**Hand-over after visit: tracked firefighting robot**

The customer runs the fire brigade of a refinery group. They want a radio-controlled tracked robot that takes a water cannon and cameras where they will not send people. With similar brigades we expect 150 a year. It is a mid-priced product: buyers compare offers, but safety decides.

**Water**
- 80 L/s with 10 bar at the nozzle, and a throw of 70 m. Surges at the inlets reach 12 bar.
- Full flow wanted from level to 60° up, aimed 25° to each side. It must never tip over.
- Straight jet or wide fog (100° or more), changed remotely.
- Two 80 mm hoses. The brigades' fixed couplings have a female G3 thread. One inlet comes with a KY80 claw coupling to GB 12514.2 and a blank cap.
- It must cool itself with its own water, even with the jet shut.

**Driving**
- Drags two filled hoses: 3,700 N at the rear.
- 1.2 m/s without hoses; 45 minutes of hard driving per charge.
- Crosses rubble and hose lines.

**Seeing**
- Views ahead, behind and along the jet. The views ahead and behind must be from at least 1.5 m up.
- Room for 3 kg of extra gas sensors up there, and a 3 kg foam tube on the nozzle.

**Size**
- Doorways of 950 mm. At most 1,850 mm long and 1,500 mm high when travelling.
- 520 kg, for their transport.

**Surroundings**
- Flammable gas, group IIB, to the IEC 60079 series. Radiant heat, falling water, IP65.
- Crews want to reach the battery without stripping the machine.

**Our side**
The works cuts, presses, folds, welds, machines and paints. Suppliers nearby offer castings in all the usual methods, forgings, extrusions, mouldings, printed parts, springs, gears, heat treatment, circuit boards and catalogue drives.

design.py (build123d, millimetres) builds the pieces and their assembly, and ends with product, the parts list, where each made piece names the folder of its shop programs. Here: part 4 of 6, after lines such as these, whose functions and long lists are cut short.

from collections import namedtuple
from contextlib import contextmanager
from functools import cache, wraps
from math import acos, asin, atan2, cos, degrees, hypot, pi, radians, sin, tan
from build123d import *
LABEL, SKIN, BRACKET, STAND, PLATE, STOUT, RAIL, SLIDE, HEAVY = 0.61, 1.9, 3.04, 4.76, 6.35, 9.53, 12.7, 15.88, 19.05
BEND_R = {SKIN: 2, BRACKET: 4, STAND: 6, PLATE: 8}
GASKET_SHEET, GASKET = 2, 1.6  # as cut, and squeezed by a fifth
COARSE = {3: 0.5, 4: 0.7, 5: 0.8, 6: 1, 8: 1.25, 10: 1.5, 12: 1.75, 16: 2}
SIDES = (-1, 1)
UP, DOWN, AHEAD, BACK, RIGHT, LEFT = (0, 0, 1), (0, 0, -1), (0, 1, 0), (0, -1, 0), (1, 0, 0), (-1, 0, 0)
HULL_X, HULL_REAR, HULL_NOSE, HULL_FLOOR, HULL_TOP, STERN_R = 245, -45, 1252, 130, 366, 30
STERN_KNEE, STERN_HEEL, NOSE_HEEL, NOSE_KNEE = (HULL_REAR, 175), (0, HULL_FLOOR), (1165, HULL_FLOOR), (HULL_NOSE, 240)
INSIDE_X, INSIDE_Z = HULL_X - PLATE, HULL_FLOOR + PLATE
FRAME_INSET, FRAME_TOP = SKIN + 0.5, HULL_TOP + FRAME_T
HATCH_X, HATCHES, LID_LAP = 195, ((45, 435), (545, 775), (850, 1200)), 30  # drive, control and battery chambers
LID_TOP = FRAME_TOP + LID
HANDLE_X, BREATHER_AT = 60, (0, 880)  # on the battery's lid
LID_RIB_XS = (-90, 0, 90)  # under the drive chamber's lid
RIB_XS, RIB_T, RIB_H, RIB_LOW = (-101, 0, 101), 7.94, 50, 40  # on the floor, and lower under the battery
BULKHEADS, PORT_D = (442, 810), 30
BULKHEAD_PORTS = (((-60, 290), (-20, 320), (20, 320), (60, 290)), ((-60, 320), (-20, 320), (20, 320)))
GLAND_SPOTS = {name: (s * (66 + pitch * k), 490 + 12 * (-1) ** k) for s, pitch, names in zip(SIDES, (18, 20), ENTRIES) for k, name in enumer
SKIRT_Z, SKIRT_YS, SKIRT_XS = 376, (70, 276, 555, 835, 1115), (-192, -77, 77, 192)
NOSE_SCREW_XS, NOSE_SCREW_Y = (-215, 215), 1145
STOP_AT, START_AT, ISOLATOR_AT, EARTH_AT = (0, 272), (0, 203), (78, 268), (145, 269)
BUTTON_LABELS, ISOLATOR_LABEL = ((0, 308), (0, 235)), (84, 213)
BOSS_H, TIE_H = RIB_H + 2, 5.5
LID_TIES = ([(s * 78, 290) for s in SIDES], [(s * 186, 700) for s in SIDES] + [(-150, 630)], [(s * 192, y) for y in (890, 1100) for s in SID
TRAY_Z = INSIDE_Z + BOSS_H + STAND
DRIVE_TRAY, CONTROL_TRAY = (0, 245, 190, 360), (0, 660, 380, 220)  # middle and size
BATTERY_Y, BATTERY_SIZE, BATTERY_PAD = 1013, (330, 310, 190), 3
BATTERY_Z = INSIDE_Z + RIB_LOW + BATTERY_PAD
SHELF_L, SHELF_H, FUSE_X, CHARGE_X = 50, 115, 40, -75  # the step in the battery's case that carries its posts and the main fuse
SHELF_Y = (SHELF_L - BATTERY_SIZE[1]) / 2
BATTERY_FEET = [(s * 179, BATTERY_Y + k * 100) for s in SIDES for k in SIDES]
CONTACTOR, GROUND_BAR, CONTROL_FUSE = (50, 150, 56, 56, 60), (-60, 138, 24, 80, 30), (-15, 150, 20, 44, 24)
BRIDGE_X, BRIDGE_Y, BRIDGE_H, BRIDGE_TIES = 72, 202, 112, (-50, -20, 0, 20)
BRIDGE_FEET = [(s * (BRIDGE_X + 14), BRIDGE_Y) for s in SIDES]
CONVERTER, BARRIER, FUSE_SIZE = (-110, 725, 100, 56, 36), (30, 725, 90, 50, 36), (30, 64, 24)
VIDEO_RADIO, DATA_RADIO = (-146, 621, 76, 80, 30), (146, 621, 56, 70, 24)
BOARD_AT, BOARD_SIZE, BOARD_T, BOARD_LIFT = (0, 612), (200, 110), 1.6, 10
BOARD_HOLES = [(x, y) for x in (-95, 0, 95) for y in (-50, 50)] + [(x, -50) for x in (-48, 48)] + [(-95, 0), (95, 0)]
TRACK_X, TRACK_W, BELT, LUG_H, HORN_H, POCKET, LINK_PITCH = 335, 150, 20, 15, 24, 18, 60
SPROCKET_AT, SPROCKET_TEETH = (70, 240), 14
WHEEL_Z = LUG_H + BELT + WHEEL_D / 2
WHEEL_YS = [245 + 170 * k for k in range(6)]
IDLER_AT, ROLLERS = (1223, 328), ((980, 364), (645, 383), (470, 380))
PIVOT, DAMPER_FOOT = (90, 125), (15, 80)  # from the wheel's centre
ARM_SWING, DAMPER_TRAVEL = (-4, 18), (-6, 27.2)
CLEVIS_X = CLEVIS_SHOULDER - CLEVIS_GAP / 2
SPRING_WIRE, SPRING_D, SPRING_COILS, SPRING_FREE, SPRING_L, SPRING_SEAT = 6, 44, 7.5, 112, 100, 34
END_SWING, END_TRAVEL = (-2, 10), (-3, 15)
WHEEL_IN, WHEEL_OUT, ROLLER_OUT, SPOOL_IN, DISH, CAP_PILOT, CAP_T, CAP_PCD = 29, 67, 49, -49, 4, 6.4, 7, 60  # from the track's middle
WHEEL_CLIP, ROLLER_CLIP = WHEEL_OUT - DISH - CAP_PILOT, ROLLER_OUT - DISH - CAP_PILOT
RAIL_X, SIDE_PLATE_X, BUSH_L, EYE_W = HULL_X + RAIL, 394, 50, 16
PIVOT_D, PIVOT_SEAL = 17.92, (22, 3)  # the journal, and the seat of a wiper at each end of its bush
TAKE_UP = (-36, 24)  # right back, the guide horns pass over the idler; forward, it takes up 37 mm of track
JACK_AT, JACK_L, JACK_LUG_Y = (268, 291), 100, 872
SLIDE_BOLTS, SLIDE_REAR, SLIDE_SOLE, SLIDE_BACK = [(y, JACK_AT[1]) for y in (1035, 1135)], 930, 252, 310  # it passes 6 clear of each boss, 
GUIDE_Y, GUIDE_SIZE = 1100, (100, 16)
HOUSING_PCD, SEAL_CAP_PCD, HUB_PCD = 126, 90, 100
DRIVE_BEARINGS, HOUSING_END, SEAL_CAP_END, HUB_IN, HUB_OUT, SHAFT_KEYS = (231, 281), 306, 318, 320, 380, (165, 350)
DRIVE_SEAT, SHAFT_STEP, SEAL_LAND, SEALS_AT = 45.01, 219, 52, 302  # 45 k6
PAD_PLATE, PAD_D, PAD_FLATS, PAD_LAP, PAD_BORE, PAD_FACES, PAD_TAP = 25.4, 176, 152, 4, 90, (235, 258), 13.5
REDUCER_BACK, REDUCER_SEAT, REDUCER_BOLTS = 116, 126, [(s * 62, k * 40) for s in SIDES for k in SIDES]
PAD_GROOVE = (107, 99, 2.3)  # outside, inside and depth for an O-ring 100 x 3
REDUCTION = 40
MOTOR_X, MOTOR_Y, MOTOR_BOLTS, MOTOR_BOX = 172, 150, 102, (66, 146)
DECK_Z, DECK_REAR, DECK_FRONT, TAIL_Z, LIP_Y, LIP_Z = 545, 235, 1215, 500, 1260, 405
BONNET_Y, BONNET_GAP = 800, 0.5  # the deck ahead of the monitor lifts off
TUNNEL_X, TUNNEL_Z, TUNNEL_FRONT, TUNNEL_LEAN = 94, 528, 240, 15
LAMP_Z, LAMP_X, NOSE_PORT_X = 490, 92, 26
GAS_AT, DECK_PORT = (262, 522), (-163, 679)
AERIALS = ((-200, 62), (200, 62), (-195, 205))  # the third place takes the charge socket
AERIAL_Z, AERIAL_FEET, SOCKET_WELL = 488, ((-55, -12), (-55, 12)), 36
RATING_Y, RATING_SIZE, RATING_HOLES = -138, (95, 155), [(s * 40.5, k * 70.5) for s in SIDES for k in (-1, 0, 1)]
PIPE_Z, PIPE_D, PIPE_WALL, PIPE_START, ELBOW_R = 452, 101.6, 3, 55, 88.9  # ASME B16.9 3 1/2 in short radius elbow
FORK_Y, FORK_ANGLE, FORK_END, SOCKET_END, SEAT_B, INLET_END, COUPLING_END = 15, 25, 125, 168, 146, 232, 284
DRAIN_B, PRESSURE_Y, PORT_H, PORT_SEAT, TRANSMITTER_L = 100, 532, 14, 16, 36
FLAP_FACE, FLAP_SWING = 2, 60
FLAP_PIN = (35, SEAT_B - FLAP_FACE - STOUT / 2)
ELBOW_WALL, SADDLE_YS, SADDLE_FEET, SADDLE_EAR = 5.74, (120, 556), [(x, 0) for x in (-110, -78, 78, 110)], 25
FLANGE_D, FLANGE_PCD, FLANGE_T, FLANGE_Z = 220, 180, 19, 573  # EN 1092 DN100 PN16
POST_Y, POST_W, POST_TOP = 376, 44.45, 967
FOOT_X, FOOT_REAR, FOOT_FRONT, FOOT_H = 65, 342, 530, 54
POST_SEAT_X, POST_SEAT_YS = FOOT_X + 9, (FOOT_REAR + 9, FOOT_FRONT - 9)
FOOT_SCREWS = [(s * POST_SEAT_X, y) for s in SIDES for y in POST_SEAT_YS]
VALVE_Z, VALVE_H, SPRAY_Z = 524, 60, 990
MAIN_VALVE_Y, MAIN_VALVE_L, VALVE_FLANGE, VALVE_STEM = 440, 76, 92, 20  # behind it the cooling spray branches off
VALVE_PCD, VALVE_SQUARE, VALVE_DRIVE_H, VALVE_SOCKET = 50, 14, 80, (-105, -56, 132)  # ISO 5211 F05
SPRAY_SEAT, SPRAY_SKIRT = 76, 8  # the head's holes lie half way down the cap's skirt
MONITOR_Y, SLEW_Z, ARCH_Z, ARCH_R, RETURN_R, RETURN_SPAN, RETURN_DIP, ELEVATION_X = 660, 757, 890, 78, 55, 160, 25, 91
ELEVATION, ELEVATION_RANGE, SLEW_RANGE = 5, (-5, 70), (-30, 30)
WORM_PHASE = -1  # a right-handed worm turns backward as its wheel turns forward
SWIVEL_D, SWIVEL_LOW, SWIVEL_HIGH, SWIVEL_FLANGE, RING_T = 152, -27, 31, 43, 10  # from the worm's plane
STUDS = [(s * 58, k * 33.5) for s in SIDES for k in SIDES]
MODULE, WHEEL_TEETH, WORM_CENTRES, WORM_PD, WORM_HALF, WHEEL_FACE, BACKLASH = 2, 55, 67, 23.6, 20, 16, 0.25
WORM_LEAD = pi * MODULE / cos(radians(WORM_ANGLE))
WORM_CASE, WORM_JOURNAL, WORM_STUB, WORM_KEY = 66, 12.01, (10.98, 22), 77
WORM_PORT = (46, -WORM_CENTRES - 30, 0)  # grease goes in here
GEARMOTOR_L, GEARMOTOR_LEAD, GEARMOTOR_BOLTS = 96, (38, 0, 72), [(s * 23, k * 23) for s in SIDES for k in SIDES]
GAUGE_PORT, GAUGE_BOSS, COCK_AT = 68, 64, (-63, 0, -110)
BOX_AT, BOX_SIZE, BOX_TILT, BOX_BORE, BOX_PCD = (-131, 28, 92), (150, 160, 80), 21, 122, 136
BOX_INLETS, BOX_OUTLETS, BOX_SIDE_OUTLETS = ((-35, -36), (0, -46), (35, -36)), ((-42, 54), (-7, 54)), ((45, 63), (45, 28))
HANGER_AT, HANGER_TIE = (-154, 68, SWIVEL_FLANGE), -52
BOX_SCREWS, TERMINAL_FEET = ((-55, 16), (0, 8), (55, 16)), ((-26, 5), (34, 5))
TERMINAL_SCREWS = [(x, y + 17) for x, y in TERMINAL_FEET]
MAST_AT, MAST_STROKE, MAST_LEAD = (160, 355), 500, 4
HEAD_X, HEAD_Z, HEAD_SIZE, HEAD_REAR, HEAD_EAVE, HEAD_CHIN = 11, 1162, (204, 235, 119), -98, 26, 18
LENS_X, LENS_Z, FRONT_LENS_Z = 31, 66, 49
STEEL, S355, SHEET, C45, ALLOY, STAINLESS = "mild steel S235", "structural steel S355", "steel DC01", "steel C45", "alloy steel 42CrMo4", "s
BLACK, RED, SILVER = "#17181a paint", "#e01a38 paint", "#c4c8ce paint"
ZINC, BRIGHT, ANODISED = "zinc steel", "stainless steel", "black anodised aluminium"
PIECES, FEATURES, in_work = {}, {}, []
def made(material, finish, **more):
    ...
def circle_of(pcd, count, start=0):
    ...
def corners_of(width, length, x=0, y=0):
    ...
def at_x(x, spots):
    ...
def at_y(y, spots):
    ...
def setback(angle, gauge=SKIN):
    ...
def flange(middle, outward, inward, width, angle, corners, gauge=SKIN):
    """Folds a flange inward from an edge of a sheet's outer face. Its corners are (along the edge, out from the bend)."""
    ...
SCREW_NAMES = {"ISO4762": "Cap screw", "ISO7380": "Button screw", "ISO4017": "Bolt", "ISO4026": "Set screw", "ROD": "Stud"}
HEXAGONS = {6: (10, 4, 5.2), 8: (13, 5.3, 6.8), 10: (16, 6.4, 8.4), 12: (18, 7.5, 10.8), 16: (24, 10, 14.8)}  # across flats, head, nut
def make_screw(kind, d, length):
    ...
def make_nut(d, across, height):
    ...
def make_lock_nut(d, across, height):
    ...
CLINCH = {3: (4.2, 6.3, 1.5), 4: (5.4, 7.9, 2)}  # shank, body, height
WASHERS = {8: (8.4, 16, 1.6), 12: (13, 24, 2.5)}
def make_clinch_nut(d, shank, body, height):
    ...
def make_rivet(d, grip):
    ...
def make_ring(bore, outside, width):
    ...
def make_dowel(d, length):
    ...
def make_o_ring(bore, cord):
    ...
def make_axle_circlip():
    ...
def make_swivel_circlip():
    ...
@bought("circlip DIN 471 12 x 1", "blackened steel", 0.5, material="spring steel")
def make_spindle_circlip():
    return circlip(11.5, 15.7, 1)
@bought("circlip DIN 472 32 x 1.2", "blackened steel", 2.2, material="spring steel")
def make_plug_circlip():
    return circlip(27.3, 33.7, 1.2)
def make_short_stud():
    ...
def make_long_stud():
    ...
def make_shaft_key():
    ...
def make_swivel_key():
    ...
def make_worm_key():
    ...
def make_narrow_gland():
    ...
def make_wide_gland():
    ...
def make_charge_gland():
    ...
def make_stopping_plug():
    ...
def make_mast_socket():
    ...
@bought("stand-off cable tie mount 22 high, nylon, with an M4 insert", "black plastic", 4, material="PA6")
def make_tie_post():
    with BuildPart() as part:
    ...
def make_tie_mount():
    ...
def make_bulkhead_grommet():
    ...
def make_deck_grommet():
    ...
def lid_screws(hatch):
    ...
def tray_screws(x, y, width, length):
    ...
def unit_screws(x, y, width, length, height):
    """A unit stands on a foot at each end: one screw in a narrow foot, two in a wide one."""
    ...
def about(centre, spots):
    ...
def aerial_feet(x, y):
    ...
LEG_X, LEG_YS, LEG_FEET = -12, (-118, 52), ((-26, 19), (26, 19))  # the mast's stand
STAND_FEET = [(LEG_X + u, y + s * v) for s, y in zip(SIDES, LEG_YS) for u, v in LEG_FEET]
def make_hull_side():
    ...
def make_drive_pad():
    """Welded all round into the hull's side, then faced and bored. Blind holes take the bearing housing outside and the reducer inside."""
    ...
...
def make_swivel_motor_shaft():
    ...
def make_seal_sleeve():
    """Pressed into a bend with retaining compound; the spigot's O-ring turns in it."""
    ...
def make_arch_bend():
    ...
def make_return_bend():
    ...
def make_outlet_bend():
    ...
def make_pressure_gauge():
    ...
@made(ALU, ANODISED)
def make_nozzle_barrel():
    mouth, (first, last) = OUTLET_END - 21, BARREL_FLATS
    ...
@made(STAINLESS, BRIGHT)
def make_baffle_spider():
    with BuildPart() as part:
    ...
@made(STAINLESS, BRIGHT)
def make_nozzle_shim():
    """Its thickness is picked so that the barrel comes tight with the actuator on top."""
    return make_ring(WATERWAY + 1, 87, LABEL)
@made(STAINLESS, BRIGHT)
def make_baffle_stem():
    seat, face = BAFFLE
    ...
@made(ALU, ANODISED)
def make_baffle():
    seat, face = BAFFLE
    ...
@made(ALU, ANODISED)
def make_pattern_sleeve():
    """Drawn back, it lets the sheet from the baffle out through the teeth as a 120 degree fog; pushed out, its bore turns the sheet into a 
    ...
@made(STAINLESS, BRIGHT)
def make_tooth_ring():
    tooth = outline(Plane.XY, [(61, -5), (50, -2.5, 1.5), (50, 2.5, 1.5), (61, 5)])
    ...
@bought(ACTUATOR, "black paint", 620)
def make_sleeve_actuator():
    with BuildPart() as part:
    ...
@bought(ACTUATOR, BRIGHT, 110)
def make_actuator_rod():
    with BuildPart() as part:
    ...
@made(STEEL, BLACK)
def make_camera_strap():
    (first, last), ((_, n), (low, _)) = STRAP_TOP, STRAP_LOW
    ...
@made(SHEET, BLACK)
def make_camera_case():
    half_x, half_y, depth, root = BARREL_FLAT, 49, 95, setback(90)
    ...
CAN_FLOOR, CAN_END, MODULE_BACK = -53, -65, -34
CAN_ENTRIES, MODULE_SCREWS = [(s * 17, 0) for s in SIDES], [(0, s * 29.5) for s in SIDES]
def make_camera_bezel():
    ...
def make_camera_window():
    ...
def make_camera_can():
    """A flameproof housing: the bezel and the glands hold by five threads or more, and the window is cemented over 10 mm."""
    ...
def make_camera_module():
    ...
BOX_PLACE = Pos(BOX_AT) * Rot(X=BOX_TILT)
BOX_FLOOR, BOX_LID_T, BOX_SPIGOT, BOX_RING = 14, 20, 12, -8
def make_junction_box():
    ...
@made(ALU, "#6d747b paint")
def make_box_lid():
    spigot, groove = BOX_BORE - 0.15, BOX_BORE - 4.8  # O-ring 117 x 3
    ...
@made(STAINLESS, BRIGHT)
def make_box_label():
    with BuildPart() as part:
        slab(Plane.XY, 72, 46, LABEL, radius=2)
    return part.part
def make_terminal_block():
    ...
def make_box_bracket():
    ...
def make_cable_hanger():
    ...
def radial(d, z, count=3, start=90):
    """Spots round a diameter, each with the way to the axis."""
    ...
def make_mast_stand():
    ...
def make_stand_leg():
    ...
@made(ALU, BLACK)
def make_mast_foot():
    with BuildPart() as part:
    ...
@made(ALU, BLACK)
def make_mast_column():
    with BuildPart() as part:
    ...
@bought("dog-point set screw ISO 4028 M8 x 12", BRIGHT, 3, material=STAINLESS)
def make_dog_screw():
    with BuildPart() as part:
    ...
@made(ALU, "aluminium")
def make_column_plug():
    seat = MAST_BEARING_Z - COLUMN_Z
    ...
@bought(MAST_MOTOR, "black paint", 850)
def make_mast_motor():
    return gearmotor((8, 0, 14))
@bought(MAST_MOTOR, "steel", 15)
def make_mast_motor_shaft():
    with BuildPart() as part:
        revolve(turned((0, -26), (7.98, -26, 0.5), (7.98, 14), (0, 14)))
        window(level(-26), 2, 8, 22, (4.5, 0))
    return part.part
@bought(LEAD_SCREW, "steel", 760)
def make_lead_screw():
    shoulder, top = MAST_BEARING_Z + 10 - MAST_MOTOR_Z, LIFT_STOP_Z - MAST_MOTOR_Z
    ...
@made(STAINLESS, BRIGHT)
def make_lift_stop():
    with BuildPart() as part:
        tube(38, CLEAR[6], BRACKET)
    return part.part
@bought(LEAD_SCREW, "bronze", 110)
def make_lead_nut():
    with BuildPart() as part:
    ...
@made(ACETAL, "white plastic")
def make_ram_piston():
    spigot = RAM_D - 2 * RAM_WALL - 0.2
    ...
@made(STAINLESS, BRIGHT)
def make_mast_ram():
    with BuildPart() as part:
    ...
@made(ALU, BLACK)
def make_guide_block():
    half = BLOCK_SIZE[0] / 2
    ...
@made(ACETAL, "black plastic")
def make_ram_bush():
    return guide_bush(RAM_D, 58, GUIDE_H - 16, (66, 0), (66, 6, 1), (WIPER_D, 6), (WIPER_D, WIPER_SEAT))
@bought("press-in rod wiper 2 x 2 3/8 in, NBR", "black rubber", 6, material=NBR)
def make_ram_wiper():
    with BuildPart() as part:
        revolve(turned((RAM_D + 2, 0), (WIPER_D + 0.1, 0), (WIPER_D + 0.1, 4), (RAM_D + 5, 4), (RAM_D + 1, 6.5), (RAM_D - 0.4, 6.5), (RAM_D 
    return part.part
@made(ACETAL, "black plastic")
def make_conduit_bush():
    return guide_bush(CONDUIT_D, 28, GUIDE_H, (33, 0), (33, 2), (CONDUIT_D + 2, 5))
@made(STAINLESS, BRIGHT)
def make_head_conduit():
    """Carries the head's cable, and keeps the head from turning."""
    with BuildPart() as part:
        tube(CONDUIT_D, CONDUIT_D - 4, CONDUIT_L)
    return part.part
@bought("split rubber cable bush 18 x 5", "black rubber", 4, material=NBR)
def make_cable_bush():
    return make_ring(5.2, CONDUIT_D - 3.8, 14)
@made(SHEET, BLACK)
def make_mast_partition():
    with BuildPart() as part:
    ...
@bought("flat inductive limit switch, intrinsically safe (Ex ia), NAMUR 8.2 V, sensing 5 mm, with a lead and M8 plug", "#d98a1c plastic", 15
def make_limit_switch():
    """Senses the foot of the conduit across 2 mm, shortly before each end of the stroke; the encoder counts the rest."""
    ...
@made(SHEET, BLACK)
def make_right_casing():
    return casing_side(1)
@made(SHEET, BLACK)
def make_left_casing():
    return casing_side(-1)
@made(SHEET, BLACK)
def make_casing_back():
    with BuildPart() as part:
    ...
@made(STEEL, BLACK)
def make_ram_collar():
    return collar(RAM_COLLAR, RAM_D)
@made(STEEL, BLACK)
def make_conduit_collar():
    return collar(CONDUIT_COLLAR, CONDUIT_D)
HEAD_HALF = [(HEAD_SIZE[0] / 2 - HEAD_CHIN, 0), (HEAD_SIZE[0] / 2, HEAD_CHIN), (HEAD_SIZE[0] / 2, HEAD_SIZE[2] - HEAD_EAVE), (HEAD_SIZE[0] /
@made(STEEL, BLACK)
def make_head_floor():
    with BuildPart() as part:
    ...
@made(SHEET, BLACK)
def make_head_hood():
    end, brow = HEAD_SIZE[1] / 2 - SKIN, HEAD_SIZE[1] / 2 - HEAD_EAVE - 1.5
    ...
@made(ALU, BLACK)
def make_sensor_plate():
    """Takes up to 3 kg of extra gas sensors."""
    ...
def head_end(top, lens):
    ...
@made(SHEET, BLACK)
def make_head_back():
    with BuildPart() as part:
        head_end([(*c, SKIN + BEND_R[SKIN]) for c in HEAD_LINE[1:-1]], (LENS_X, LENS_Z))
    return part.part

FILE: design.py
@made(SHEET, BLACK)
def make_head_front():
    x, eave = HEAD_HALF[2][0], HEAD_HALF[2][1] - setback(45)
    crown = (x - HEAD_EAVE - 1, HEAD_EAVE * 2 ** 0.5 - setback(45) - 0.5)
    with BuildPart() as part:
        head_end([(x, HEAD_CHIN, SKIN + BEND_R[SKIN]), (x, eave), (-x, eave), (-x, HEAD_CHIN, SKIN + BEND_R[SKIN])], (0, FRONT_LENS_Z))
        flange((0, 0, eave), UP, AHEAD, 2 * x - 8, 45, [crown, (-crown[0], crown[1])])
    return part.part

# ---------------------------------------------------------------- Places, bodies and order of assembly

# Screws and screwed pins that have no lock nut go in with medium thread locker; pipe threads and the flaps' pins with thread sealant.
PLACES, BODIES, STANDARD, ORDER = {}, {"hull": []}, {}, []
JOINS, JOINTS, STOPS, LOOPS, COUPLES, SPRINGS, DRIVES = [], [], [], [], [], [], []
benches = [ORDER]


def copy_of(piece, place=Location(), body="hull"):
    """Places one more copy of a piece on a body, and gives its name."""
    piece = getattr(piece, "piece", piece)
    PLACES.setdefault(piece, []).append(place)
    BODIES.setdefault(body, []).append(name := f"{piece}-{len(PLACES[piece])}")
    return name


def step(copies, way=None, travel=0, **more):
    copies = [copies] if isinstance(copies, str) else list(copies)
    benches[-1].append({"put": copies} | ({"from": tuple(way), "travel": travel} if travel else {}) | more)
    return copies


def fit(piece, place=Location(), way=None, travel=0, body="hull", **more):
    return step(copy_of(piece, place, body), way, travel, **more)[0]


@contextmanager
def aside(name, way=None, travel=0, **more):
    """Builds a group on a bench of its own, and then fits it."""
    benches.append([])
    yield
    steps = benches.pop()
    benches[-1].append({"group": name, "steps": steps})
    step("@" + name, way, travel, **more)


def join(how, first, *others):
    JOINS.extend([first, other, how] for other in others)
    return first


def axis_of(place, way=UP):
    return tuple((place * Pos(way)).position - place.position)


def point_on(place, *point):
    return tuple((place * Pos(*point)).position)


def facing(point, way, across=None):
    return (Plane(point, across, way) if across else Plane(point, z_dir=way)).location


def outward(s, x, y, z):
    return facing((s * x, y, z), (s, 0, 0), AHEAD)


def joint(name, kind, on, place, way=None, **more):
    JOINTS.append({"name": name, "type": kind, "on": on, "moves": name, "at": tuple(place.position), "axis": way or axis_of(place)} | more)
    return name

def standard(name, code, make, *sizes, **more):
    PIECES[name], STANDARD[name] = {"bought": code, **more}, (make, sizes)
    return name


def screw(kind, d, length):
    return standard(f"{SCREW_NAMES[kind]} M{d}x{length}", f"{kind} M{d}x{length}", make_screw, kind, d, length, finish=BRIGHT)


def nut(d):
    return standard(f"Nut M{d}", f"ISO4032 M{d}", make_nut, d, HEXAGONS[d][0], HEXAGONS[d][2], finish=BRIGHT)


def lock_nut(d):
    return standard(f"Lock nut M{d}", f"ISO7040 M{d}", make_lock_nut, d, HEXAGONS[d][0], HEXAGONS[d][2], finish=BRIGHT)


def washer(d):
    return standard(f"Washer M{d}", f"ISO7089 M{d}", make_ring, *WASHERS[d], finish=BRIGHT)


def o_ring(bore, cord):
    return standard(f"O ring {bore}x{cord}", f"ORING {bore}x{cord}", make_o_ring, bore, cord)


def ball_bearing(number, bore, split, outside, width):
    return [standard(f"Bearing {number} {ring}", f"BEARING {number}", make_ring, *sizes, width)
            for ring, sizes in (("inner", (bore, split)), ("outer", (split + 0.1, outside)))]


B6206, B6204, B6201 = ball_bearing(6206, 30, 40, 62, 16), ball_bearing(6204, 20, 28.6, 47, 14), ball_bearing(6201, 12, 18.4, 32, 10)
CAP, BUTTON, BOLT, GRUB = "ISO4762", "ISO7380", "ISO4017", "ISO4026"


def screws(kind, d, length, place, spots, z, body="hull", travel=0):
    """Screws along a place's z, with their heads on the face at z."""
    copies = [copy_of(screw(kind, d, length), place * Pos(x, y, z), body) for x, y in spots]
    return step(copies, axis_of(place), travel or length + 3)


def row(piece, place, spots, z, body="hull", travel=10):
    return step([copy_of(piece, place * Pos(x, y, z), body) for x, y in spots], axis_of(place), travel)


def clinch_nuts(d, sheet, place, spots, body="hull"):
    """Presses nuts into the face of a sheet that a place lies on."""
    for each in row(standard(f"Clinch nut M{d}", f"CLINCH M{d}", make_clinch_nut, d, *CLINCH[d]), place, spots, 0, body, 5):
        join("press", each, sheet)


def lid_nuts(spots, foot):
    """Washers and lock nuts on the lids' studs, over a foot of that height."""
    row(washer(8), HERE, spots, LID_TOP + foot, travel=20)
    row(lock_nut(8), HERE, spots, LID_TOP + foot + WASHERS[8][2], travel=20)


def squeezed(z):
    """The place of a flat gasket that lies on the face at z."""
    return Pos(0, 0, z - (GASKET_SHEET - GASKET) / 2)


def bearing(rings, place, inner_body, outer_body, way=None, travel=0):
    return step([copy_of(rings[0], place, inner_body), copy_of(rings[1], place, outer_body)], way, travel)


GLANDS = {}
LARGER_GLANDS = {"Charge": make_charge_gland, "Mast motor": make_mast_socket} | dict.fromkeys(
    ("Left aerial", "Right aerial", "Monitor motors", "Head cameras", "Rear camera", "Box inlet 1", "Sleeve actuator", "Slew motor", "Elevation motor"), make_wide_gland)


def entry_of(name, place, body="hull"):
    """Places the gland that fits a cable; an entry without a cable gets a plug."""
    GLANDS[name] = copy_of(LARGER_GLANDS.get(name, make_narrow_gland) if name else make_stopping_plug, place, body)
    return GLANDS[name]


HERE, MIDDLE = Location(), [(0, 0)]
STERN = facing((0, HULL_REAR, 0), BACK, RIGHT)
HAND = {-1: "left", 1: "right"}


def weld_hull():
    """MIG fillet welds, continuous round the chambers; the frame's lie inside, clear of the cover's skirt.
    The weldment is stress relieved at 580 C before the frame and the drive pads are machined."""
    belly = fit(make_hull_belly)
    ribs = [join("weld", fit(make_floor_rib, Pos(x, 0, 0), path=[(0, 0, 120), (0, 30, 0), (400, 0, 0)]), belly) for x in RIB_XS]
    for spot in tray_screws(*DRIVE_TRAY) + tray_screws(*CONTROL_TRAY) + BATTERY_FEET:
        join("weld", fit(make_floor_boss, Pos(*spot, INSIDE_Z), UP, 40), belly)
    for at in (STERN * Pos(*EARTH_AT, -PLATE), *[facing((x, NOSE_SCREW_Y, INSIDE_Z), DOWN) for x in NOSE_SCREW_XS]):
        join("weld", fit(make_blind_boss, at, axis_of(at, DOWN), 30), belly)
    join("weld", fit(make_panel_pad, Pos(0, HULL_REAR + PLATE, 0), path=[(0, 2, 0), (-400, 0, 0)]), belly)
    bulkheads = [join("weld", fit(make, Pos(0, y, 0), UP, 260), belly, *ribs) for make, y in zip((make_rear_bulkhead, make_front_bulkhead), BULKHEADS)]
    sides = [join("weld", fit(make_hull_side, Pos(s * (HULL_X - PLATE / 2), 0, 0), (s, 0, 0), 40), belly, *bulkheads) for s in SIDES]
    join("weld", fit(make_top_frame, Pos(0, 0, HULL_TOP), UP, 40), belly, *sides, *bulkheads)
    for s, side in zip(SIDES, sides):
        join("weld", fit(make_drive_pad, outward(s, 0, *SPROCKET_AT), (s, 0, 0), 40), side)
        rail = join("weld", fit(make_suspension_rail, Pos(s * (RAIL_X - RAIL / 2), 0, 0), (s, 0, 0), 40), side)
        join("weld", fit(make_jack_lug, facing((s * JACK_AT[0], JACK_LUG_Y, JACK_AT[1]), AHEAD, (s, 0, 0)), (s, 0, 0), 40), rail)
        join("weld", fit(make_slide_guide, outward(s, RAIL_X, GUIDE_Y, SLIDE_SOLE - GUIDE_SIZE[1] / 2 - 0.2), (s, 0, 0), 40), rail)
        join("weld", rail, *step([copy_of(make_pin_boss, outward(s, RAIL_X, *spot)) for spot in PIN_SPOTS], (s, 0, 0), 20))
    tow = facing((Vector(0, *STERN_KNEE) + Vector(0, *STERN_HEEL)) / 2, (0, -1, -1), RIGHT)
    join("weld", fit(make_tow_boss, tow, axis_of(tow), 30), belly)
    fit(make_tow_eye, tow * Pos(0, 0, 18), axis_of(tow), 30)
    step([copy_of(make_bulkhead_grommet, facing(port, AHEAD)) for y, ports in zip(BULKHEADS, BULKHEAD_PORTS) for port in at_y(y, ports)], AHEAD, 20)
    step([entry_of(name, Pos(*spot, FRAME_TOP)) for name, spot in GLAND_SPOTS.items()], UP, 20)


def fit_drive(s):
    at, out, back = outward(s, 0, *SPROCKET_AT), (s, 0, 0), (-s, 0, 0)
    motor = facing((s * MOTOR_X, MOTOR_Y, SPROCKET_AT[1]), AHEAD, RIGHT)
    wheel = joint(f"{HAND[s]} sprocket", "hinge", "hull", at * Pos(0, 0, TRACK_X), LEFT)
    keyed = at * Rot(Z=s * degrees(track_wraps()[0][2]))
    rotor = joint(f"{HAND[s]} rotor", "hinge", "hull", motor)
    with aside(f"{HAND[s]} gear motor", path=[(-s * 2, 0, 0), (0, 0, 31), (-s * 68, 0, 0), (0, 56, 0), (0, 0, 270)]):
        _, crown, pinion = step([copy_of(make_reducer, at), copy_of(make_reducer_output, keyed, wheel), copy_of(make_reducer_input, motor, rotor)])
        machine = step([copy_of(make_track_motor, motor), copy_of(make_track_rotor, motor, rotor)], AHEAD, 60)
        screws(CAP, 8, 25, motor, corners_of(MOTOR_BOLTS, MOTOR_BOLTS), 12)
    step([copy_of(screw(CAP, 10, 120), at * Pos(x, y, REDUCER_SEAT) * Rot(X=180)) for x, y in REDUCER_BOLTS], path=[(-s * 150, 0, 0), (0, 60, 0), (0, 0, 220)])
    fit(o_ring(100, 3), at * Pos(0, 0, PAD_FACES[1] - PAD_GROOVE[2] / 2), out, 20)
    rings = (make_drive_bearing_cone, make_drive_bearing_cup)
    with aside(f"{HAND[s]} output", out, 150):
        housing = fit(make_bearing_housing, at)
        with aside(f"{HAND[s]} shaft", out, 200):
            shaft = fit(make_drive_shaft, keyed, body=wheel)
            outer = bearing(rings, at * Pos(0, 0, DRIVE_BEARINGS[1]), wheel, "hull", back, 190)
        for cone, cup in (outer, bearing(rings, at * Pos(0, 0, DRIVE_BEARINGS[0]), wheel, "hull", back, 160)):
            join("press", cone, shaft), join("press", cup, housing)
        fit(make_shaft_nut, keyed * Pos(0, 0, DRIVE_BEARINGS[0]), back, 130, wheel)
        with aside(f"{HAND[s]} seal cap", out, 100):
            cap = fit(make_seal_cap, at)
            join("press", fit(make_lip_seal, at * Pos(0, 0, SEALS_AT + 7), back, 30), cap)
            join("press", fit(make_lip_seal, at * Pos(0, 0, SEALS_AT), back, 30), cap)
        screws(CAP, 6, 22, at, circle_of(SEAL_CAP_PCD, 4, 45), SEAL_CAP_END)
        step([copy_of(make_shaft_key, keyed * Pos(15, 0, z), wheel) for z in SHAFT_KEYS], axis_of(keyed, RIGHT), 20)
    screws(CAP, 10, 25, at, circle_of(HOUSING_PCD, 6), HOUSING_FLANGE[1])
    with aside(f"{HAND[s]} sprocket", out, 80):
        fit(make_sprocket_hub, keyed, body=wheel)
        fit(make_sprocket, keyed * Pos(0, 0, TRACK_X), back, 40, wheel)
        screws(CAP, 10, 25, keyed, circle_of(HUB_PCD, 8), HUB_FLANGE[1], wheel)
    fit(make_hub_washer, at * Pos(0, 0, HUB_OUT), out, 20, wheel)
    screws(BOLT, 12, 30, at, MIDDLE, HUB_OUT + PLATE, wheel)
    COUPLES.append({"follows": rotor, "drive": wheel, "ratio": REDUCTION * s, "between": [pinion, crown], "unit": True})
    DRIVES.append({"joint": wheel, "by": machine, "rated": 275, "peak": 400, "speed": 645, "brake": True})  # both tracks pull 4100 N without end


def cap_wheel(at, out_z, body, cap=make_wheel_cap):
    fit(cap, at * Pos(0, 0, out_z - DISH), axis_of(at), 20, body)
    screws(BUTTON, 4, 16, at, circle_of(CAP_PCD, 4, 45), out_z - DISH + CAP_T, body)


def run_on_track(s, body, wheel):
    number = SIDES.index(s) + 1
    COUPLES.append({"follows": body, "drive": f"{HAND[s]} sprocket", "between": [wheel, f"Sprocket-{number}"], "belt": f"Track-{number}"})


def fit_road_wheel(s, name, at, arm, axle):
    wheels = joint(name, "hinge", arm, at, LEFT)
    with aside(wheels, axis_of(at), 50):
        wheel = fit(make_road_wheel, at, body=wheels)
        inner, outer = bearing((make_wheel_bearing_inner, make_wheel_bearing_outer), at * Pos(0, 0, WHEEL_CLIP - 20.6), arm, wheels, axis_of(at), 40)
    join("press", inner, axle), join("press", outer, wheel)
    join("snap", fit(make_axle_circlip, at * Pos(0, 0, WHEEL_CLIP), axis_of(at), 20, arm), axle)
    cap_wheel(at, WHEEL_OUT, wheels)
    run_on_track(s, wheels, wheel)


STRUT = (make_damper_rod, make_damper_body, make_coil_spring, ARM_SWING, DAMPER_TRAVEL)
END_STRUT = (make_end_damper_rod, make_end_damper_body, make_end_spring, END_SWING, END_TRAVEL)


def fit_station(s, k):
    """A trailing arm with its inner wheel and its coil-over damper. Gives what the outer wheel is fitted to."""
    y, out, name = WHEEL_YS[k], (s, 0, 0), f"{HAND[s]} %s {k + 1}"
    make_rod, make_body, make_spring, swing, travel = STRUT if y in WHEEL_YS[1:-1] else END_STRUT
    hub, pivot, head = (outward(s, TRACK_X, *spot) for spot in ((y, WHEEL_Z), PIVOTS[k], DAMPER_HEADS[k]))
    foot = outward(s, TRACK_X, y + DAMPER_FOOT[0], WHEEL_Z + DAMPER_FOOT[1])
    strut = facing(foot.position, head.position - foot.position, out)
    arm = joint(name % "arm", "hinge", "hull", pivot, LEFT, range=swing)
    damper = joint(name % "damper", "hinge", "hull", head, LEFT, range=(-12, 12))
    piston = joint(name % "piston", "slide", damper, strut, range=travel)  # its own stops end the arm's swing
    LOOPS.append({"between": [piston, arm], "at": tuple(foot.position), "axis": LEFT})
    with aside(name % "station", out, 160):
        plate = fit(make_swing_arm, Pos(hub.position), body=arm)
        axle = join("press", fit(make_wheel_axle, hub, (-s, 0, 0), 90, arm), plate)
        bush = join("press", fit(make_arm_bush, pivot, (-s, 0, 0), 50, arm), plate)
        for end in (pivot, pivot * Rot(X=180)):
            join("press", fit(make_pivot_seal, end * Pos(0, 0, BUSH_L / 2 - PIVOT_SEAL[1]), axis_of(end), 10, arm), bush)
        join("press", fit(make_foot_bush, foot * Pos(0, 0, -7.5), out, 25, arm), plate)
        with aside(name % "strut", axis_of(strut), 60):
            step([copy_of(make_rod, strut, piston), copy_of(make_body, strut, damper)])
            coil = fit(make_spring, strut * Pos(0, 0, SPRING_SEAT), axis_of(strut), 150, damper)
            fit(make_spring_seat, strut * Pos(0, 0, SPRING_SEAT + SPRING_L), axis_of(strut), 50, damper)
        fit(make_clevis_screw, foot * Pos(0, 0, CLEVIS_X), out, 50, piston)
        fit_road_wheel(s, name % "inner wheel", hub * Rot(X=180), arm, axle)
    SPRINGS.append({"copy": coil, "from": [piston, point_on(strut, 0, 0, SPRING_SEAT)], "to": [damper, point_on(strut, 0, 0, SPRING_SEAT + SPRING_L)]})
    return name % "outer wheel", hub, arm, axle


def fit_spool(s, name, make, at, out_z, stub_copy, carrier, inboard=B6204, cap=make_wheel_cap):
    """The outer rings, which turn, are pressed in; the inner rings, which stand, slide on to the stub by hand."""
    out, clip = (s, 0, 0), out_z - DISH - CAP_PILOT
    body = joint(name, "hinge", carrier, at, LEFT)
    with aside(name, out, 130):
        wheel = fit(make, at, body=body)
        for rings, z, way in ((inboard, SPOOL_IN, (-s, 0, 0)), (B6204, clip - 14, out)):
            join("press", bearing(rings, at * Pos(0, 0, z), carrier, body, way, 40)[1], wheel)
    join("snap", fit(make_axle_circlip, at * Pos(0, 0, clip), out, 20, carrier), stub_copy)
    cap_wheel(at, out_z, body, cap)
    run_on_track(s, body, wheel)


def fit_running_gear(s):
    out, hand = (s, 0, 0), HAND[s]
    at, tension = outward(s, TRACK_X, *IDLER_AT), f"{hand} tensioner"
    for make, spots in ((make_pivot_pin, PIVOTS), (make_damper_pin, DAMPER_HEADS)):
        step([copy_of(make, outward(s, TRACK_X, *spot)) for spot in spots], out, 30)
    with aside(tension, out, 40):
        slide = fit(make_idler_slide, Pos(s * (RAIL_X + SLIDE / 2), 0, 0), body=tension)
        axle = join("weld", fit(make_idler_stub, at, out, 30, tension), slide)
    pads = step([copy_of(washer(12), outward(s, RAIL_X + SLIDE, *spot)) for spot in SLIDE_BOLTS], out, 10)
    clamps = step([copy_of(screw(BOLT, 12, 30), outward(s, RAIL_X + SLIDE + WASHERS[12][2], *spot)) for spot in SLIDE_BOLTS], out, 35)
    jack = facing((s * JACK_AT[0], SLIDE_REAR, JACK_AT[1]), BACK, UP)
    turns, tight = (360 * -end / COARSE[10] for end in TAKE_UP)
    jack_body = joint(f"{hand} jack screw", "screw", "hull", jack, pitch=COARSE[10], range=(tight, turns), after={tension: TAKE_UP[1]})
    fit(nut(10), jack * Pos(0, 0, SLIDE_REAR - JACK_LUG_Y), out, 40)
    screws(BOLT, 10, JACK_L, jack, MIDDLE, JACK_L, jack_body, 70)
    joint(tension, "slide", "hull", at, AHEAD, range=TAKE_UP, holds_by=[pads[0], slide], after={jack_body: turns})
    STOPS.extend({"joint": tension, "at": end, "between": [slide, clamps[0]]} for end in TAKE_UP)
    fit_spool(s, f"{hand} idler", make_idler, at, WHEEL_OUT, axle, tension, B6206)
    for k, roller in enumerate(ROLLERS):
        at = outward(s, TRACK_X, *roller)
        pin, cap = (make_roller_axle, make_roller_cap) if k else (make_roller_stub, make_wheel_cap)
        fit_spool(s, f"{hand} roller {k + 1}", make_return_roller, at, ROLLER_OUT, fit(pin, at, out, 30), "hull", cap=cap)
    stations = [fit_station(s, k) for k in range(len(WHEEL_YS))]
    # With the hull on trestles and the idler right back, the belt is hung on sprocket and rollers, pushed under the inner wheels and lifted over the idler.
    fit(make_track, Pos(s * TRACK_X, 0, 0), in_place="wound")
    for station in stations:
        fit_road_wheel(s, *station)
    step([copy_of(make, outward(s, SIDE_PLATE_X - size[2], *spot)) for make, size, spots in
          ((make_pivot_spacer, PIVOT_SPACER, PIVOTS), (make_damper_spacer, DAMPER_SPACER, DAMPER_HEADS)) for spot in spots], out, 70)
    fit(make_side_plate, Pos(s * (SIDE_PLATE_X + PLATE / 2), 0, 0), out, 40)
    for piece, spots in ((make_grease_bolt, PIVOTS), (screw(CAP, 8, 20), [*DAMPER_HEADS, *ROLLERS[1:]])):
        step([copy_of(piece, outward(s, SIDE_PLATE_X + PLATE, *spot)) for spot in spots], out, 30)


def fit_electrics():
    def unit(make, place):
        fit(make, Pos(*place[:2], TRAY_Z), UP, 80)
        screws(CAP, 4, 8, HERE, unit_screws(*place), TRAY_Z + 3)

    at = STERN * Pos(*ISOLATOR_AT)
    switch = step([copy_of(make_isolator, at), copy_of(make_isolator_spindle, at, "isolator")], path=[(0, 50, 0), (-60, 0, 0), (0, 70, 0), (0, 0, 200)])
    fit(make_isolator_nut, at, BACK, 40)
    join("press", fit(make_isolator_knob, at, BACK, 30, joint("isolator", "hinge", "hull", at, range=(0, 90), holds_by=switch)), switch[1])
    step([copy_of(make_stop_button, STERN * Pos(*STOP_AT)), copy_of(make_start_button, STERN * Pos(*START_AT))], BACK, 60)
    for make, spot in ((make_button_label, BUTTON_LABELS[0]), (make_button_label, BUTTON_LABELS[1]), (make_isolator_label, ISOLATOR_LABEL)):
        join("glue", fit(make, STERN * Pos(*spot), BACK, 60), "Hull belly-1")
    screws(BUTTON, 6, 16, STERN, [EARTH_AT], 0)
    with aside("drive tray", UP, 280):
        fit(make_drive_tray, Pos(0, 0, TRAY_Z))
        for make, place in zip((make_motor_driver, make_motor_driver, make_control_fuse, make_ground_bar, make_contactor), (*DRIVERS, CONTROL_FUSE, GROUND_BAR, CONTACTOR)):
            unit(make, place)
        fit(make_cable_bridge, Pos(0, BRIDGE_Y, TRAY_Z), UP, 80)
        screws(CAP, 4, 8, HERE, BRIDGE_FEET, TRAY_Z + BRACKET)
    with aside("control tray", UP, 280):
        fit(make_control_tray, Pos(0, 0, TRAY_Z))
        step([copy_of(make_board_spacer, Pos(*spot, TRAY_Z)) for spot in about(BOARD_AT, BOARD_HOLES)], UP, 20)
        fit(make_control_board, Pos(*BOARD_AT, TRAY_Z + BOARD_LIFT), UP, 40)
        screws(CAP, 3, 6, Pos(*BOARD_AT), BOARD_HOLES, TRAY_Z + BOARD_LIFT + BOARD_T)
        for make, place in ((make_converter, CONVERTER), (make_limit_barrier, BARRIER), (make_video_radio, VIDEO_RADIO), (make_data_radio, DATA_RADIO)):
            unit(make, place)
    screws(CAP, 6, 16, HERE, tray_screws(*DRIVE_TRAY) + tray_screws(*CONTROL_TRAY), TRAY_Z)
    join("glue", fit(make_battery_pad, Pos(0, BATTERY_Y, BATTERY_Z - BATTERY_PAD), UP, 280), *[f"Floor rib-{k + 1}" for k in range(len(RIB_XS))])
    with aside("battery", UP, 280):
        fit(make_battery, Pos(0, BATTERY_Y, BATTERY_Z))
        shelf = Pos(FUSE_X, BATTERY_Y + SHELF_Y, BATTERY_Z + SHELF_H) * Rot(Z=-90)
        fit(make_main_fuse, shelf, UP, 90)
        screws(CAP, 4, 8, shelf, unit_screws(0, 0, *FUSE_SIZE), 3)
    screws(CAP, 6, 16, HERE, BATTERY_FEET, INSIDE_Z + BOSS_H + 4)


def close_hull():
    """What stands on the lids is held by welded studs, so that no screw hole passes through them."""
    lid_screw = standard("Cap screw M8x18", "ISO4762 M8x18-12.9", make_screw, CAP, 8, 18, material=ALLOY, finish=ZINC)  # zinc flake, tightened to 25 N m
    saddles = [[(make_long_stud, spot) for spot in about((0, y), SADDLE_FEET)] for y in SADDLE_YS]
    brackets = [(make_short_stud, spot) for spot in about(MAST_AT, STAND_FEET) + [foot for aerial in AERIALS for foot in aerial_feet(*aerial)]]
    lids = zip((make_drive_gasket, make_control_gasket, make_battery_gasket), (make_drive_lid, make_control_lid, make_battery_lid), (saddles[0] + brackets, saddles[1], []),
               ([Pos(x, 0, LID_TOP - STOUT) * Rot(Y=180) for x in LID_RIB_XS], [], [Pos(s * HANDLE_X, 0, LID_TOP) for s in SIDES]))
    for (gasket, make, studs, ribs), hatch, ties in zip(lids, HATCHES, LID_TIES):
        with aside(make.piece.lower(), UP, 70):
            lid = fit(make, Pos(0, 0, FRAME_TOP))
            for rib in ribs:
                join("weld", fit(make_lid_rib, Pos(0, sum(hatch) / 2) * rib, axis_of(rib), 20), lid)
            for stud, spot in studs:
                join("weld", fit(stud, Pos(*spot, LID_TOP), UP, 20), lid)
            join("glue", lid, *step([copy_of(make_tie_mount, Pos(*spot, LID_TOP) * Rot(Z=90)) for spot in ties], UP, 20))
            fit(gasket, squeezed(FRAME_TOP), DOWN, 60)
        row(lid_screw, HERE, lid_screws(hatch), LID_TOP, travel=21)
    fit(make_breather, Pos(*BREATHER_AT, LID_TOP), UP, 20)
    fit(make_nose_plate, HERE, (0, 1, -1), 40)
    step([copy_of(screw(BUTTON, 6, 16), facing((x, NOSE_SCREW_Y, HULL_FLOOR - SKIN), DOWN)) for x in NOSE_SCREW_XS], DOWN, 20)
    thin_nut = standard("Thin nut M12", "ISO4035 M12x1", make_nut, 12, 18, 6, finish=BRIGHT)
    for k, (make, (x, y)) in enumerate(zip((make_aerial_socket, make_aerial_socket, make_charge_socket), AERIALS)):
        with aside(f"deck socket {k + 1}", UP, 40):
            fit(make_aerial_bracket, Pos(x, y, AERIAL_Z) * Rot(Z=180 * (x < 0)))
            fit(make, Pos(x, y, AERIAL_Z), UP, 20)
            fit(thin_nut, Pos(x, y, AERIAL_Z - BRACKET - 6), DOWN, 15)
        lid_nuts(aerial_feet(x, y), BRACKET)


BRANCHES = {s: facing((0, FORK_Y, PIPE_Z), branch_way(s), tuple(Vector(UP).cross(branch_way(s)))) for s in SIDES}

def fit_pipework():
    drain, tapping = BRANCHES[-1] * facing((0, -PIPE_D / 2, DRAIN_B), BACK), outward(1, PIPE_D / 2, PRESSURE_Y, PIPE_Z)
    stem = outward(-1, 0, MAIN_VALVE_Y, PIPE_Z)
    disc = joint("main valve", "hinge", "hull", stem, range=(0, 90))
    with aside("pipework", UP, 120):  # TIG welded
        pipe = fit(make_main_pipe, facing((0, PIPE_START, PIPE_Z), AHEAD, UP))
        valve, _ = step([copy_of(make_main_valve, stem), copy_of(make_valve_disc, stem, disc)], AHEAD, 30)
        spool = fit(make_pipe_spool, facing((0, SPOOL_START, PIPE_Z), AHEAD, UP), AHEAD, 30)
        join("weld", valve, pipe, spool)
        elbow = join("weld", fit(make_main_elbow, Pos(0, MONITOR_Y - ELBOW_R, PIPE_Z + ELBOW_R), AHEAD, 30), spool)
        join("weld", fit(make_riser, Pos(0, MONITOR_Y, FLANGE_Z), UP, 30), elbow)
        join("weld", fit(make_spray_boss, Pos(0, POST_Y, VALVE_Z), UP, 30), pipe)
        fork = join("weld", fit(make_inlet_fork, Pos(0, FORK_Y, PIPE_Z), BACK, 30), pipe)
        sockets = [join("weld", fit(make_inlet_socket, at, axis_of(at), 30), fork) for at in BRANCHES.values()]
        for at, wall in ((drain, fork), (tapping, spool)):
            join("weld", fit(make_port_boss, at, axis_of(at), 20), wall)
        for wall, saddle_y, seat_y in zip((pipe, spool), SADDLE_YS, POST_SEAT_YS):
            join("weld", fit(make_pipe_saddle, Pos(0, saddle_y, LID_TOP), DOWN, 70), wall)
            join("weld", fit(make_post_seat, Pos(0, seat_y, PIPE_Z), UP, 40), wall)
        machine = step([copy_of(make_valve_actuator, stem), copy_of(make_valve_actuator_output, stem, disc)], LEFT, 40)
        screws(CAP, 6, 90, stem, circle_of(VALVE_PCD, 4, 45), VALVE_FLANGE + VALVE_DRIVE_H)
        DRIVES.append({"joint": disc, "by": machine, "rated": 55, "peak": 60, "speed": 6})  # slow enough to spare the hoses a water hammer
        for (s, at), socket in zip(BRANCHES.items(), sockets):
            hinge = at * Pos(0, *FLAP_PIN)
            body = joint(f"{HAND[s]} flap", "hinge", "hull", hinge, axis_of(at, RIGHT), range=(0, FLAP_SWING), holds_by="load")
            step([copy_of(make_flap_spacer, hinge * Rot(Y=90 * k) * Pos(0, 0, 14.2)) for k in SIDES], path=[axis_of(at, (0, -6, 0)), axis_of(at, (0, 0, 50))])
            with aside(body, axis_of(at), 50):
                flap = fit(make_check_flap, hinge, body=body)
                join("glue", fit(make_flap_facing, at * Pos(0, 0, SEAT_B - FLAP_FACE), axis_of(at), 20, body), flap)
            pin = standard("Flap pin", "ISO2338 5x80", make_dowel, 5, 80, finish=BRIGHT)
            join("press", fit(pin, hinge * Rot(Y=90) * Pos(0, 0, -40), axis_of(at, (s, 0, 0)), 90), socket)
            with aside(f"{HAND[s]} inlet", axis_of(at), 40):
                fit(make_inlet_end, at)
                fit(o_ring(81, 3), at * Pos(0, 0, SOCKET_END - 2), axis_of(at, DOWN), 30)
    lid_nuts([spot for y in SADDLE_YS for spot in about((0, y), SADDLE_FEET)], SADDLE_EAR)
    for make, at in ((make_drain_valve, drain), (make_pressure_transmitter, tapping)):
        fit(make, at * Pos(0, 0, PORT_H), axis_of(at), 15)
    fit(make_spray_valve, Pos(0, POST_Y, VALVE_Z), UP, 30)
    with aside("mast stand", UP, 40):
        stand = fit(make_mast_stand, Pos(*MAST_AT, DECK_Z - SKIN))
        for y, turn in zip(LEG_YS, (180, 0)):
            join("weld", fit(make_stand_leg, Pos(*MAST_AT) * Pos(LEG_X, y, LID_TOP) * Rot(Z=turn), DOWN, 20), stand)
    lid_nuts(about(MAST_AT, STAND_FEET), STAND)


FASCIA = facing((0, LIP_Y, LAMP_Z), AHEAD, LEFT)


def fit_cover():
    with aside("cover", UP, 260):  # seams TIG welded and ground
        deck = fit(make_cover_deck)
        clinch_nuts(4, deck, Pos(0, 0, DECK_Z - SKIN) * Rot(Y=180), FOOT_END_SPOTS)
        back = join("weld", fit(make_cover_back, HERE, BACK, 30), deck)
        for s in SIDES:
            wall = join("weld", fit(make_cover_side, Pos(s * (HULL_X - SKIN / 2), 0, 0), (s, 0, 0), 30), deck, back)
            join("weld", fit(make_bonnet_ledge, Pos(s * (COVER_X - LEDGE_W / 2), BONNET_Y - 10 + LEDGE_L / 2, DECK_Z - SKIN), (-s, 0, -1), 20), wall)
        tunnel = Pos(0, TUNNEL_FRONT - 0.3, DECK_Z) * Rot(X=TUNNEL_PITCH)
        join("weld", fit(make_cover_tunnel, tunnel, DOWN, 200), deck, back)
        fit(make_rating_plate, tunnel * Pos(0, RATING_Y), UP, 20)
        row(standard("Rivet", "RIVET 3x2.5", make_rivet, 3, 2.5, finish=BRIGHT), tunnel, about((0, RATING_Y), RATING_HOLES), LABEL)
        fit(make_deck_grommet, Pos(*DECK_PORT, DECK_Z - SKIN), UP, 20)
        for s in SIDES:
            at = facing((s * HULL_X, *GAS_AT), (s, 0, 0), (0, s, 0))
            fit(make_gas_sensor, at, (s, 0, 0), 30)
            fit(make_sensor_nut, at * Pos(0, 0, -SKIN - 5), (-s, 0, 0), 20)
            fit(make_sensor_cap, Pos(point_on(at, 0, 16, 20)), UP, 20)
    for s in SIDES:
        step([copy_of(screw(BOLT, 6, 10), outward(s, HULL_X, y, SKIRT_Z)) for y in SKIRT_YS], path=[(s * 10.5, 0, 0), (0, 0, 90)])
    screws(BOLT, 6, 10, facing((0, 0, SKIRT_Z), BACK, RIGHT), [(x, 0) for x in SKIRT_XS], 0)


def fit_bonnet():
    """It rests on two ledges with its tongue under the deck; two screws free it and bare the battery's lid."""
    lip = facing((0, LIP_Y, SKIRT_Z), AHEAD, LEFT)
    with aside("bonnet", path=[(0, 17, 0), (0, 0, 55), (0, 480, 0)]):  # seams TIG welded and ground, the edges in its gap dressed by hand
        bonnet = fit(make_bonnet)
        join("weld", fit(make_bonnet_tongue, Pos(0, BONNET_Y, DECK_Z - SKIN), DOWN, 20), bonnet)
        join("weld", bonnet, *row(make_bonnet_spacer, lip * Rot(Y=180), [(x, 0) for x in NOSE_SCREW_XS], SKIN))
        join("weld", fit(make_lamp_hood, HERE, (0, 1, 1), 60), bonnet)
        for make, lock, x, drop in ((make_head_lamp, make_lamp_nut, LAMP_X, 0), (make_head_lamp, make_lamp_nut, -LAMP_X, 0),
                                    (make_obstacle_sensor, make_sensor_nut, -NOSE_PORT_X, 6), (make_microphone, make_sensor_nut, NOSE_PORT_X, 6)):
            fit(make, FASCIA * Pos(x, -drop), AHEAD, 45)
            fit(lock, FASCIA * Pos(x, -drop, -SKIN - 5), BACK, 70)
    screws(BUTTON, 6, 16, lip, [(x, 0) for x in NOSE_SCREW_XS], 0)


def fit_spray_post():
    fit(make_standpipe, Pos(0, POST_Y, VALVE_Z + VALVE_H), UP, 30)
    with aside("spray post", UP, 480):
        foot = fit(make_post_foot, Pos(0, 0, DECK_Z))
        for y, turn, way in ((FOOT_REAR, 0, BACK), (FOOT_FRONT, 180, AHEAD)):
            join("weld", fit(make_foot_end, Pos(0, y, DECK_Z) * Rot(Z=turn), way, 20), foot)
        post = join("weld", fit(make_spray_post, Pos(0, POST_Y, DECK_Z + FOOT_H), UP, 20), foot)
        join("weld", fit(make_post_cap, Pos(0, POST_Y, POST_TOP), UP, 20), post)
    for length, spots in ((10, FOOT_SCREWS), (6, FOOT_END_SPOTS)):
        step([copy_of(screw(BUTTON, 4, length), Pos(*spot, DECK_Z + SKIN)) for spot in spots], path=[(0, 0, 70), (0, 400, 0)])
    fit(make_spray_head, Pos(0, POST_Y, SPRAY_Z), UP, 30)
    fit(make_spray_cap, Pos(0, POST_Y, SPRAY_Z + SPRAY_SEAT), UP, 30)


SLEW = Pos(0, MONITOR_Y, SLEW_Z)
TRUNNION = (MONITOR_Y + RETURN_SPAN * cos(radians(RETURN_DIP)), ARCH_Z - RETURN_SPAN * sin(radians(RETURN_DIP)))
TILT = facing((ELEVATION_X, *TRUNNION), RIGHT, (0, sin(radians(RETURN_DIP)), cos(radians(RETURN_DIP))))
OUTLET_TURN = 180 + RETURN_DIP + ELEVATION
JET = facing((0, *TRUNNION), (0, cos(radians(ELEVATION)), sin(radians(ELEVATION))), LEFT)
BOX = SLEW * BOX_PLACE


def fit_swivel(name, at, turn, spigot, inner, outer, lead_turn=0):
    """Bearings, worm gear and housing on a spigot; inner and outer are the bodies of the spigot and the housing."""
    up, keyed = axis_of(at), at * Rot(Z=turn)
    rings = (make_swivel_bearing_inner, make_swivel_bearing_outer)
    fit(make_swivel_ring, at, up, 100, outer)
    races = [bearing(rings, at * Pos(0, 0, -25), inner, outer, up, 80)]
    fit(make_swivel_key, keyed * Pos(41.5, 0, 0), axis_of(keyed, RIGHT), 50, inner)
    wheel = fit(make_worm_wheel, keyed, up, 70, inner)
    races.append(bearing(rings, at * Pos(0, 0, 12), inner, outer, up, 50))
    join("snap", fit(make_swivel_circlip, at * Pos(0, 0, 25), up, 30, inner), spigot)
    fit(o_ring(85, 3), at * Pos(0, 0, 36), up, 20, inner)
    fit(make_swivel_housing, at, up, 90, outer)
    for cone, _ in races:
        join("press", cone, spigot)
    step([copy_of(screw("ROD", 8, 95), at * Pos(x, y, SWIVEL_LOW - RING_T + 95), outer) for x, y in STUDS], up, 100)
    drive = at * facing((0, -WORM_CENTRES, 0), RIGHT, AHEAD)
    along, back = axis_of(drive), axis_of(drive, DOWN)
    shaft, meshed = joint(f"{name} worm", "hinge", outer, drive), drive * Rot(Z=WORM_PHASE * WHEEL_TEETH * (turn + 90))
    with aside(f"{name} drive", along, 150, lead=WORM_LEAD, at=tuple(drive.position)):
        worm = fit(make_worm, meshed, body=shaft)
        seats = [bearing(B6201, drive * Pos(0, 0, WORM_CASE - 12), shaft, outer, along, 20)]
        fit(make_worm_key, meshed * Pos(3, 0, WORM_KEY), axis_of(meshed, RIGHT), 15, shaft)
    machine = step([copy_of(make_swivel_motor, drive * Pos(0, 0, WORM_CASE) * Rot(Z=lead_turn), outer), copy_of(make_swivel_motor_shaft, meshed * Pos(0, 0, WORM_CASE), shaft)], along, 40)
    screws(CAP, 4, 12, drive, GEARMOTOR_BOLTS, WORM_CASE + 5, outer)
    far = drive * Rot(X=180)
    seats.append(bearing(B6201, far * Pos(0, 0, WORM_CASE - 12), shaft, outer, back, 25))
    for cone, _ in seats:
        join("press", cone, worm)
    fit(make_worm_cap, far * Pos(0, 0, WORM_CASE), back, 20, outer)
    screws(CAP, 4, 12, far, GEARMOTOR_BOLTS, WORM_CASE + 5, outer)
    fit(screw(BUTTON, 6, 10), at * facing(WORM_PORT, BACK), axis_of(at, BACK), 15, outer)
    COUPLES.append({"follows": shaft, "drive": name, "ratio": WORM_PHASE * WHEEL_TEETH * (1 if inner == name else -1), "between": [worm, wheel]})
    DRIVES.append({"joint": name, "by": machine, "rated": 90, "peak": 130, "speed": 6})  # the worm passes 32%; the peak is at the bridge's 3.2 A


def stud_nuts(at, spots, z):
    step([copy_of(lock_nut(8), at * Pos(x, y, z) * Rot(Z=30), "slew") for x, y in spots], axis_of(at), 17)


def fit_can(name, at, body, cables, path):
    with aside(f"{name} can", path=[axis_of(at, move) for move in path]):
        fit(make_camera_can, at, body=body)
        step([entry_of(cable, at * Pos(*spot, CAN_END) * Rot(X=180), body) for cable, spot in zip(cables, CAN_ENTRIES)], axis_of(at, DOWN), 20)


def fit_camera(name, at, body):
    """The module is wired in front of its can; the cable is drawn back as it goes in, and the gland is tightened."""
    out, back = axis_of(at), axis_of(at, DOWN)
    fit(make_camera_module, at, out, 75, body)
    screws(CAP, 3, 8, at, MODULE_SCREWS, CAN_FLOOR + 2, body, 60)
    with aside(f"{name} bezel", out, 30):
        bezel = fit(make_camera_bezel, at, body=body)
        join("glue", fit(make_camera_window, at, back, 25, body), bezel)
        fit(o_ring(69, 2), at * Pos(0, 0, -3.65), back, 20, body)


def fit_monitor():
    joint("slew", "hinge", "hull", SLEW, range=SLEW_RANGE)
    joint("elevation", "hinge", "slew", TILT, range=[angle - ELEVATION for angle in ELEVATION_RANGE])
    deck = Pos(0, MONITOR_Y, FLANGE_Z)
    fit(o_ring(105, 3), deck * Pos(0, 0, 2), UP, 30)
    fit(make_deck_flange, deck, UP, 30)
    radial_screws(screw(GRUB, 8, 12), deck, radial(108 + 24, *FLANGE_LOCKS), travel=58)  # brass-tipped, they lock the flange on the riser's thread
    fit(make_flange_gasket, deck * squeezed(FLANGE_T), UP, 20)
    base = fit(make_monitor_base, SLEW, UP, 30)
    for x, y in FLANGE_HOLES:
        fit(nut(16), deck * Pos(x, y, -HEXAGONS[16][2]), (x, y, 0), 28)
        fit(screw(BOLT, 16, 55), deck * Pos(x, y, 2 * FLANGE_T + GASKET), path=[(0, 0, 55.5), (x / 2, y / 2, 0)])
    fit(make_drain_cock, SLEW * facing(COCK_AT, LEFT, AHEAD), LEFT, 20)
    fit_swivel("slew", SLEW, 0, base, "hull", "slew", 90)
    with aside("monitor body", UP, 40):  # TIG butt weld
        arch = fit(make_arch_bend, SLEW, body="slew")
        for bend, at in ((arch, SLEW), (join("weld", fit(make_return_bend, TILT, RIGHT, 30, "slew"), arch), TILT)):
            join("press", fit(make_seal_sleeve, at * Pos(0, 0, SWIVEL_HIGH - 2), axis_of(at, DOWN), 20, "slew"), bend)
    for x, y in STUDS[2:]:
        fit(lock_nut(8), SLEW * Pos(x, y, SWIVEL_FLANGE) * Rot(Z=30), body="slew", path=[(0, 0, 17), (0, 5 * y, 0)])
    with aside("elevation swivel", path=[(-30, 0, 0), (0, 250, 0)]):
        outlet = fit(make_outlet_bend, TILT * Rot(Z=OUTLET_TURN), body="elevation")
        fit_swivel("elevation", TILT, OUTLET_TURN, outlet, "elevation", "slew")
    stud_nuts(TILT, STUDS, SWIVEL_FLANGE)
    with aside("box bracket", path=[(0, 0, 17), (-60, 0, 0)]):
        bracket = fit(make_box_bracket, SLEW, body="slew")
        join("weld", fit(make_cable_hanger, SLEW * Pos(HANGER_AT), DOWN, 60, "slew"), bracket)
    stud_nuts(SLEW, STUDS[:2], SWIVEL_FLANGE + STAND)
    fit(make_pressure_gauge, SLEW * Pos(0, -GAUGE_BOSS, GAUGE_PORT), BACK, 30, "slew")
    up, front = axis_of(BOX), BOX * facing((0, BOX_SIZE[1] / 2, 0), AHEAD, LEFT)
    with aside("junction box", up, 90):
        fit(make_junction_box, BOX, body="slew")
        fit(make_terminal_block, BOX, up, 80, "slew")
        screws(CAP, 4, 10, BOX, TERMINAL_SCREWS, BOX_FLOOR + 3, "slew", 80)
        for k, (x, y) in enumerate(BOX_INLETS):
            step(entry_of(f"Box inlet {k + 1}", BOX * Pos(x, y) * Rot(X=180), "slew"), axis_of(BOX, DOWN), 40)
        for name, (x, z) in zip(("Jet camera", "Sleeve actuator"), BOX_OUTLETS):
            step(entry_of(name, front * Pos(-x, z), "slew"), axis_of(front), 40)
        for name, spot in zip(("Slew motor", "Elevation motor"), at_x(BOX_SIZE[0] / 2, BOX_SIDE_OUTLETS)):
            step(entry_of(name, BOX * facing(spot, RIGHT, AHEAD), "slew"), RIGHT, 40)
    screws(BUTTON, 6, 16, front, BOX_SCREWS, STAND, "slew")
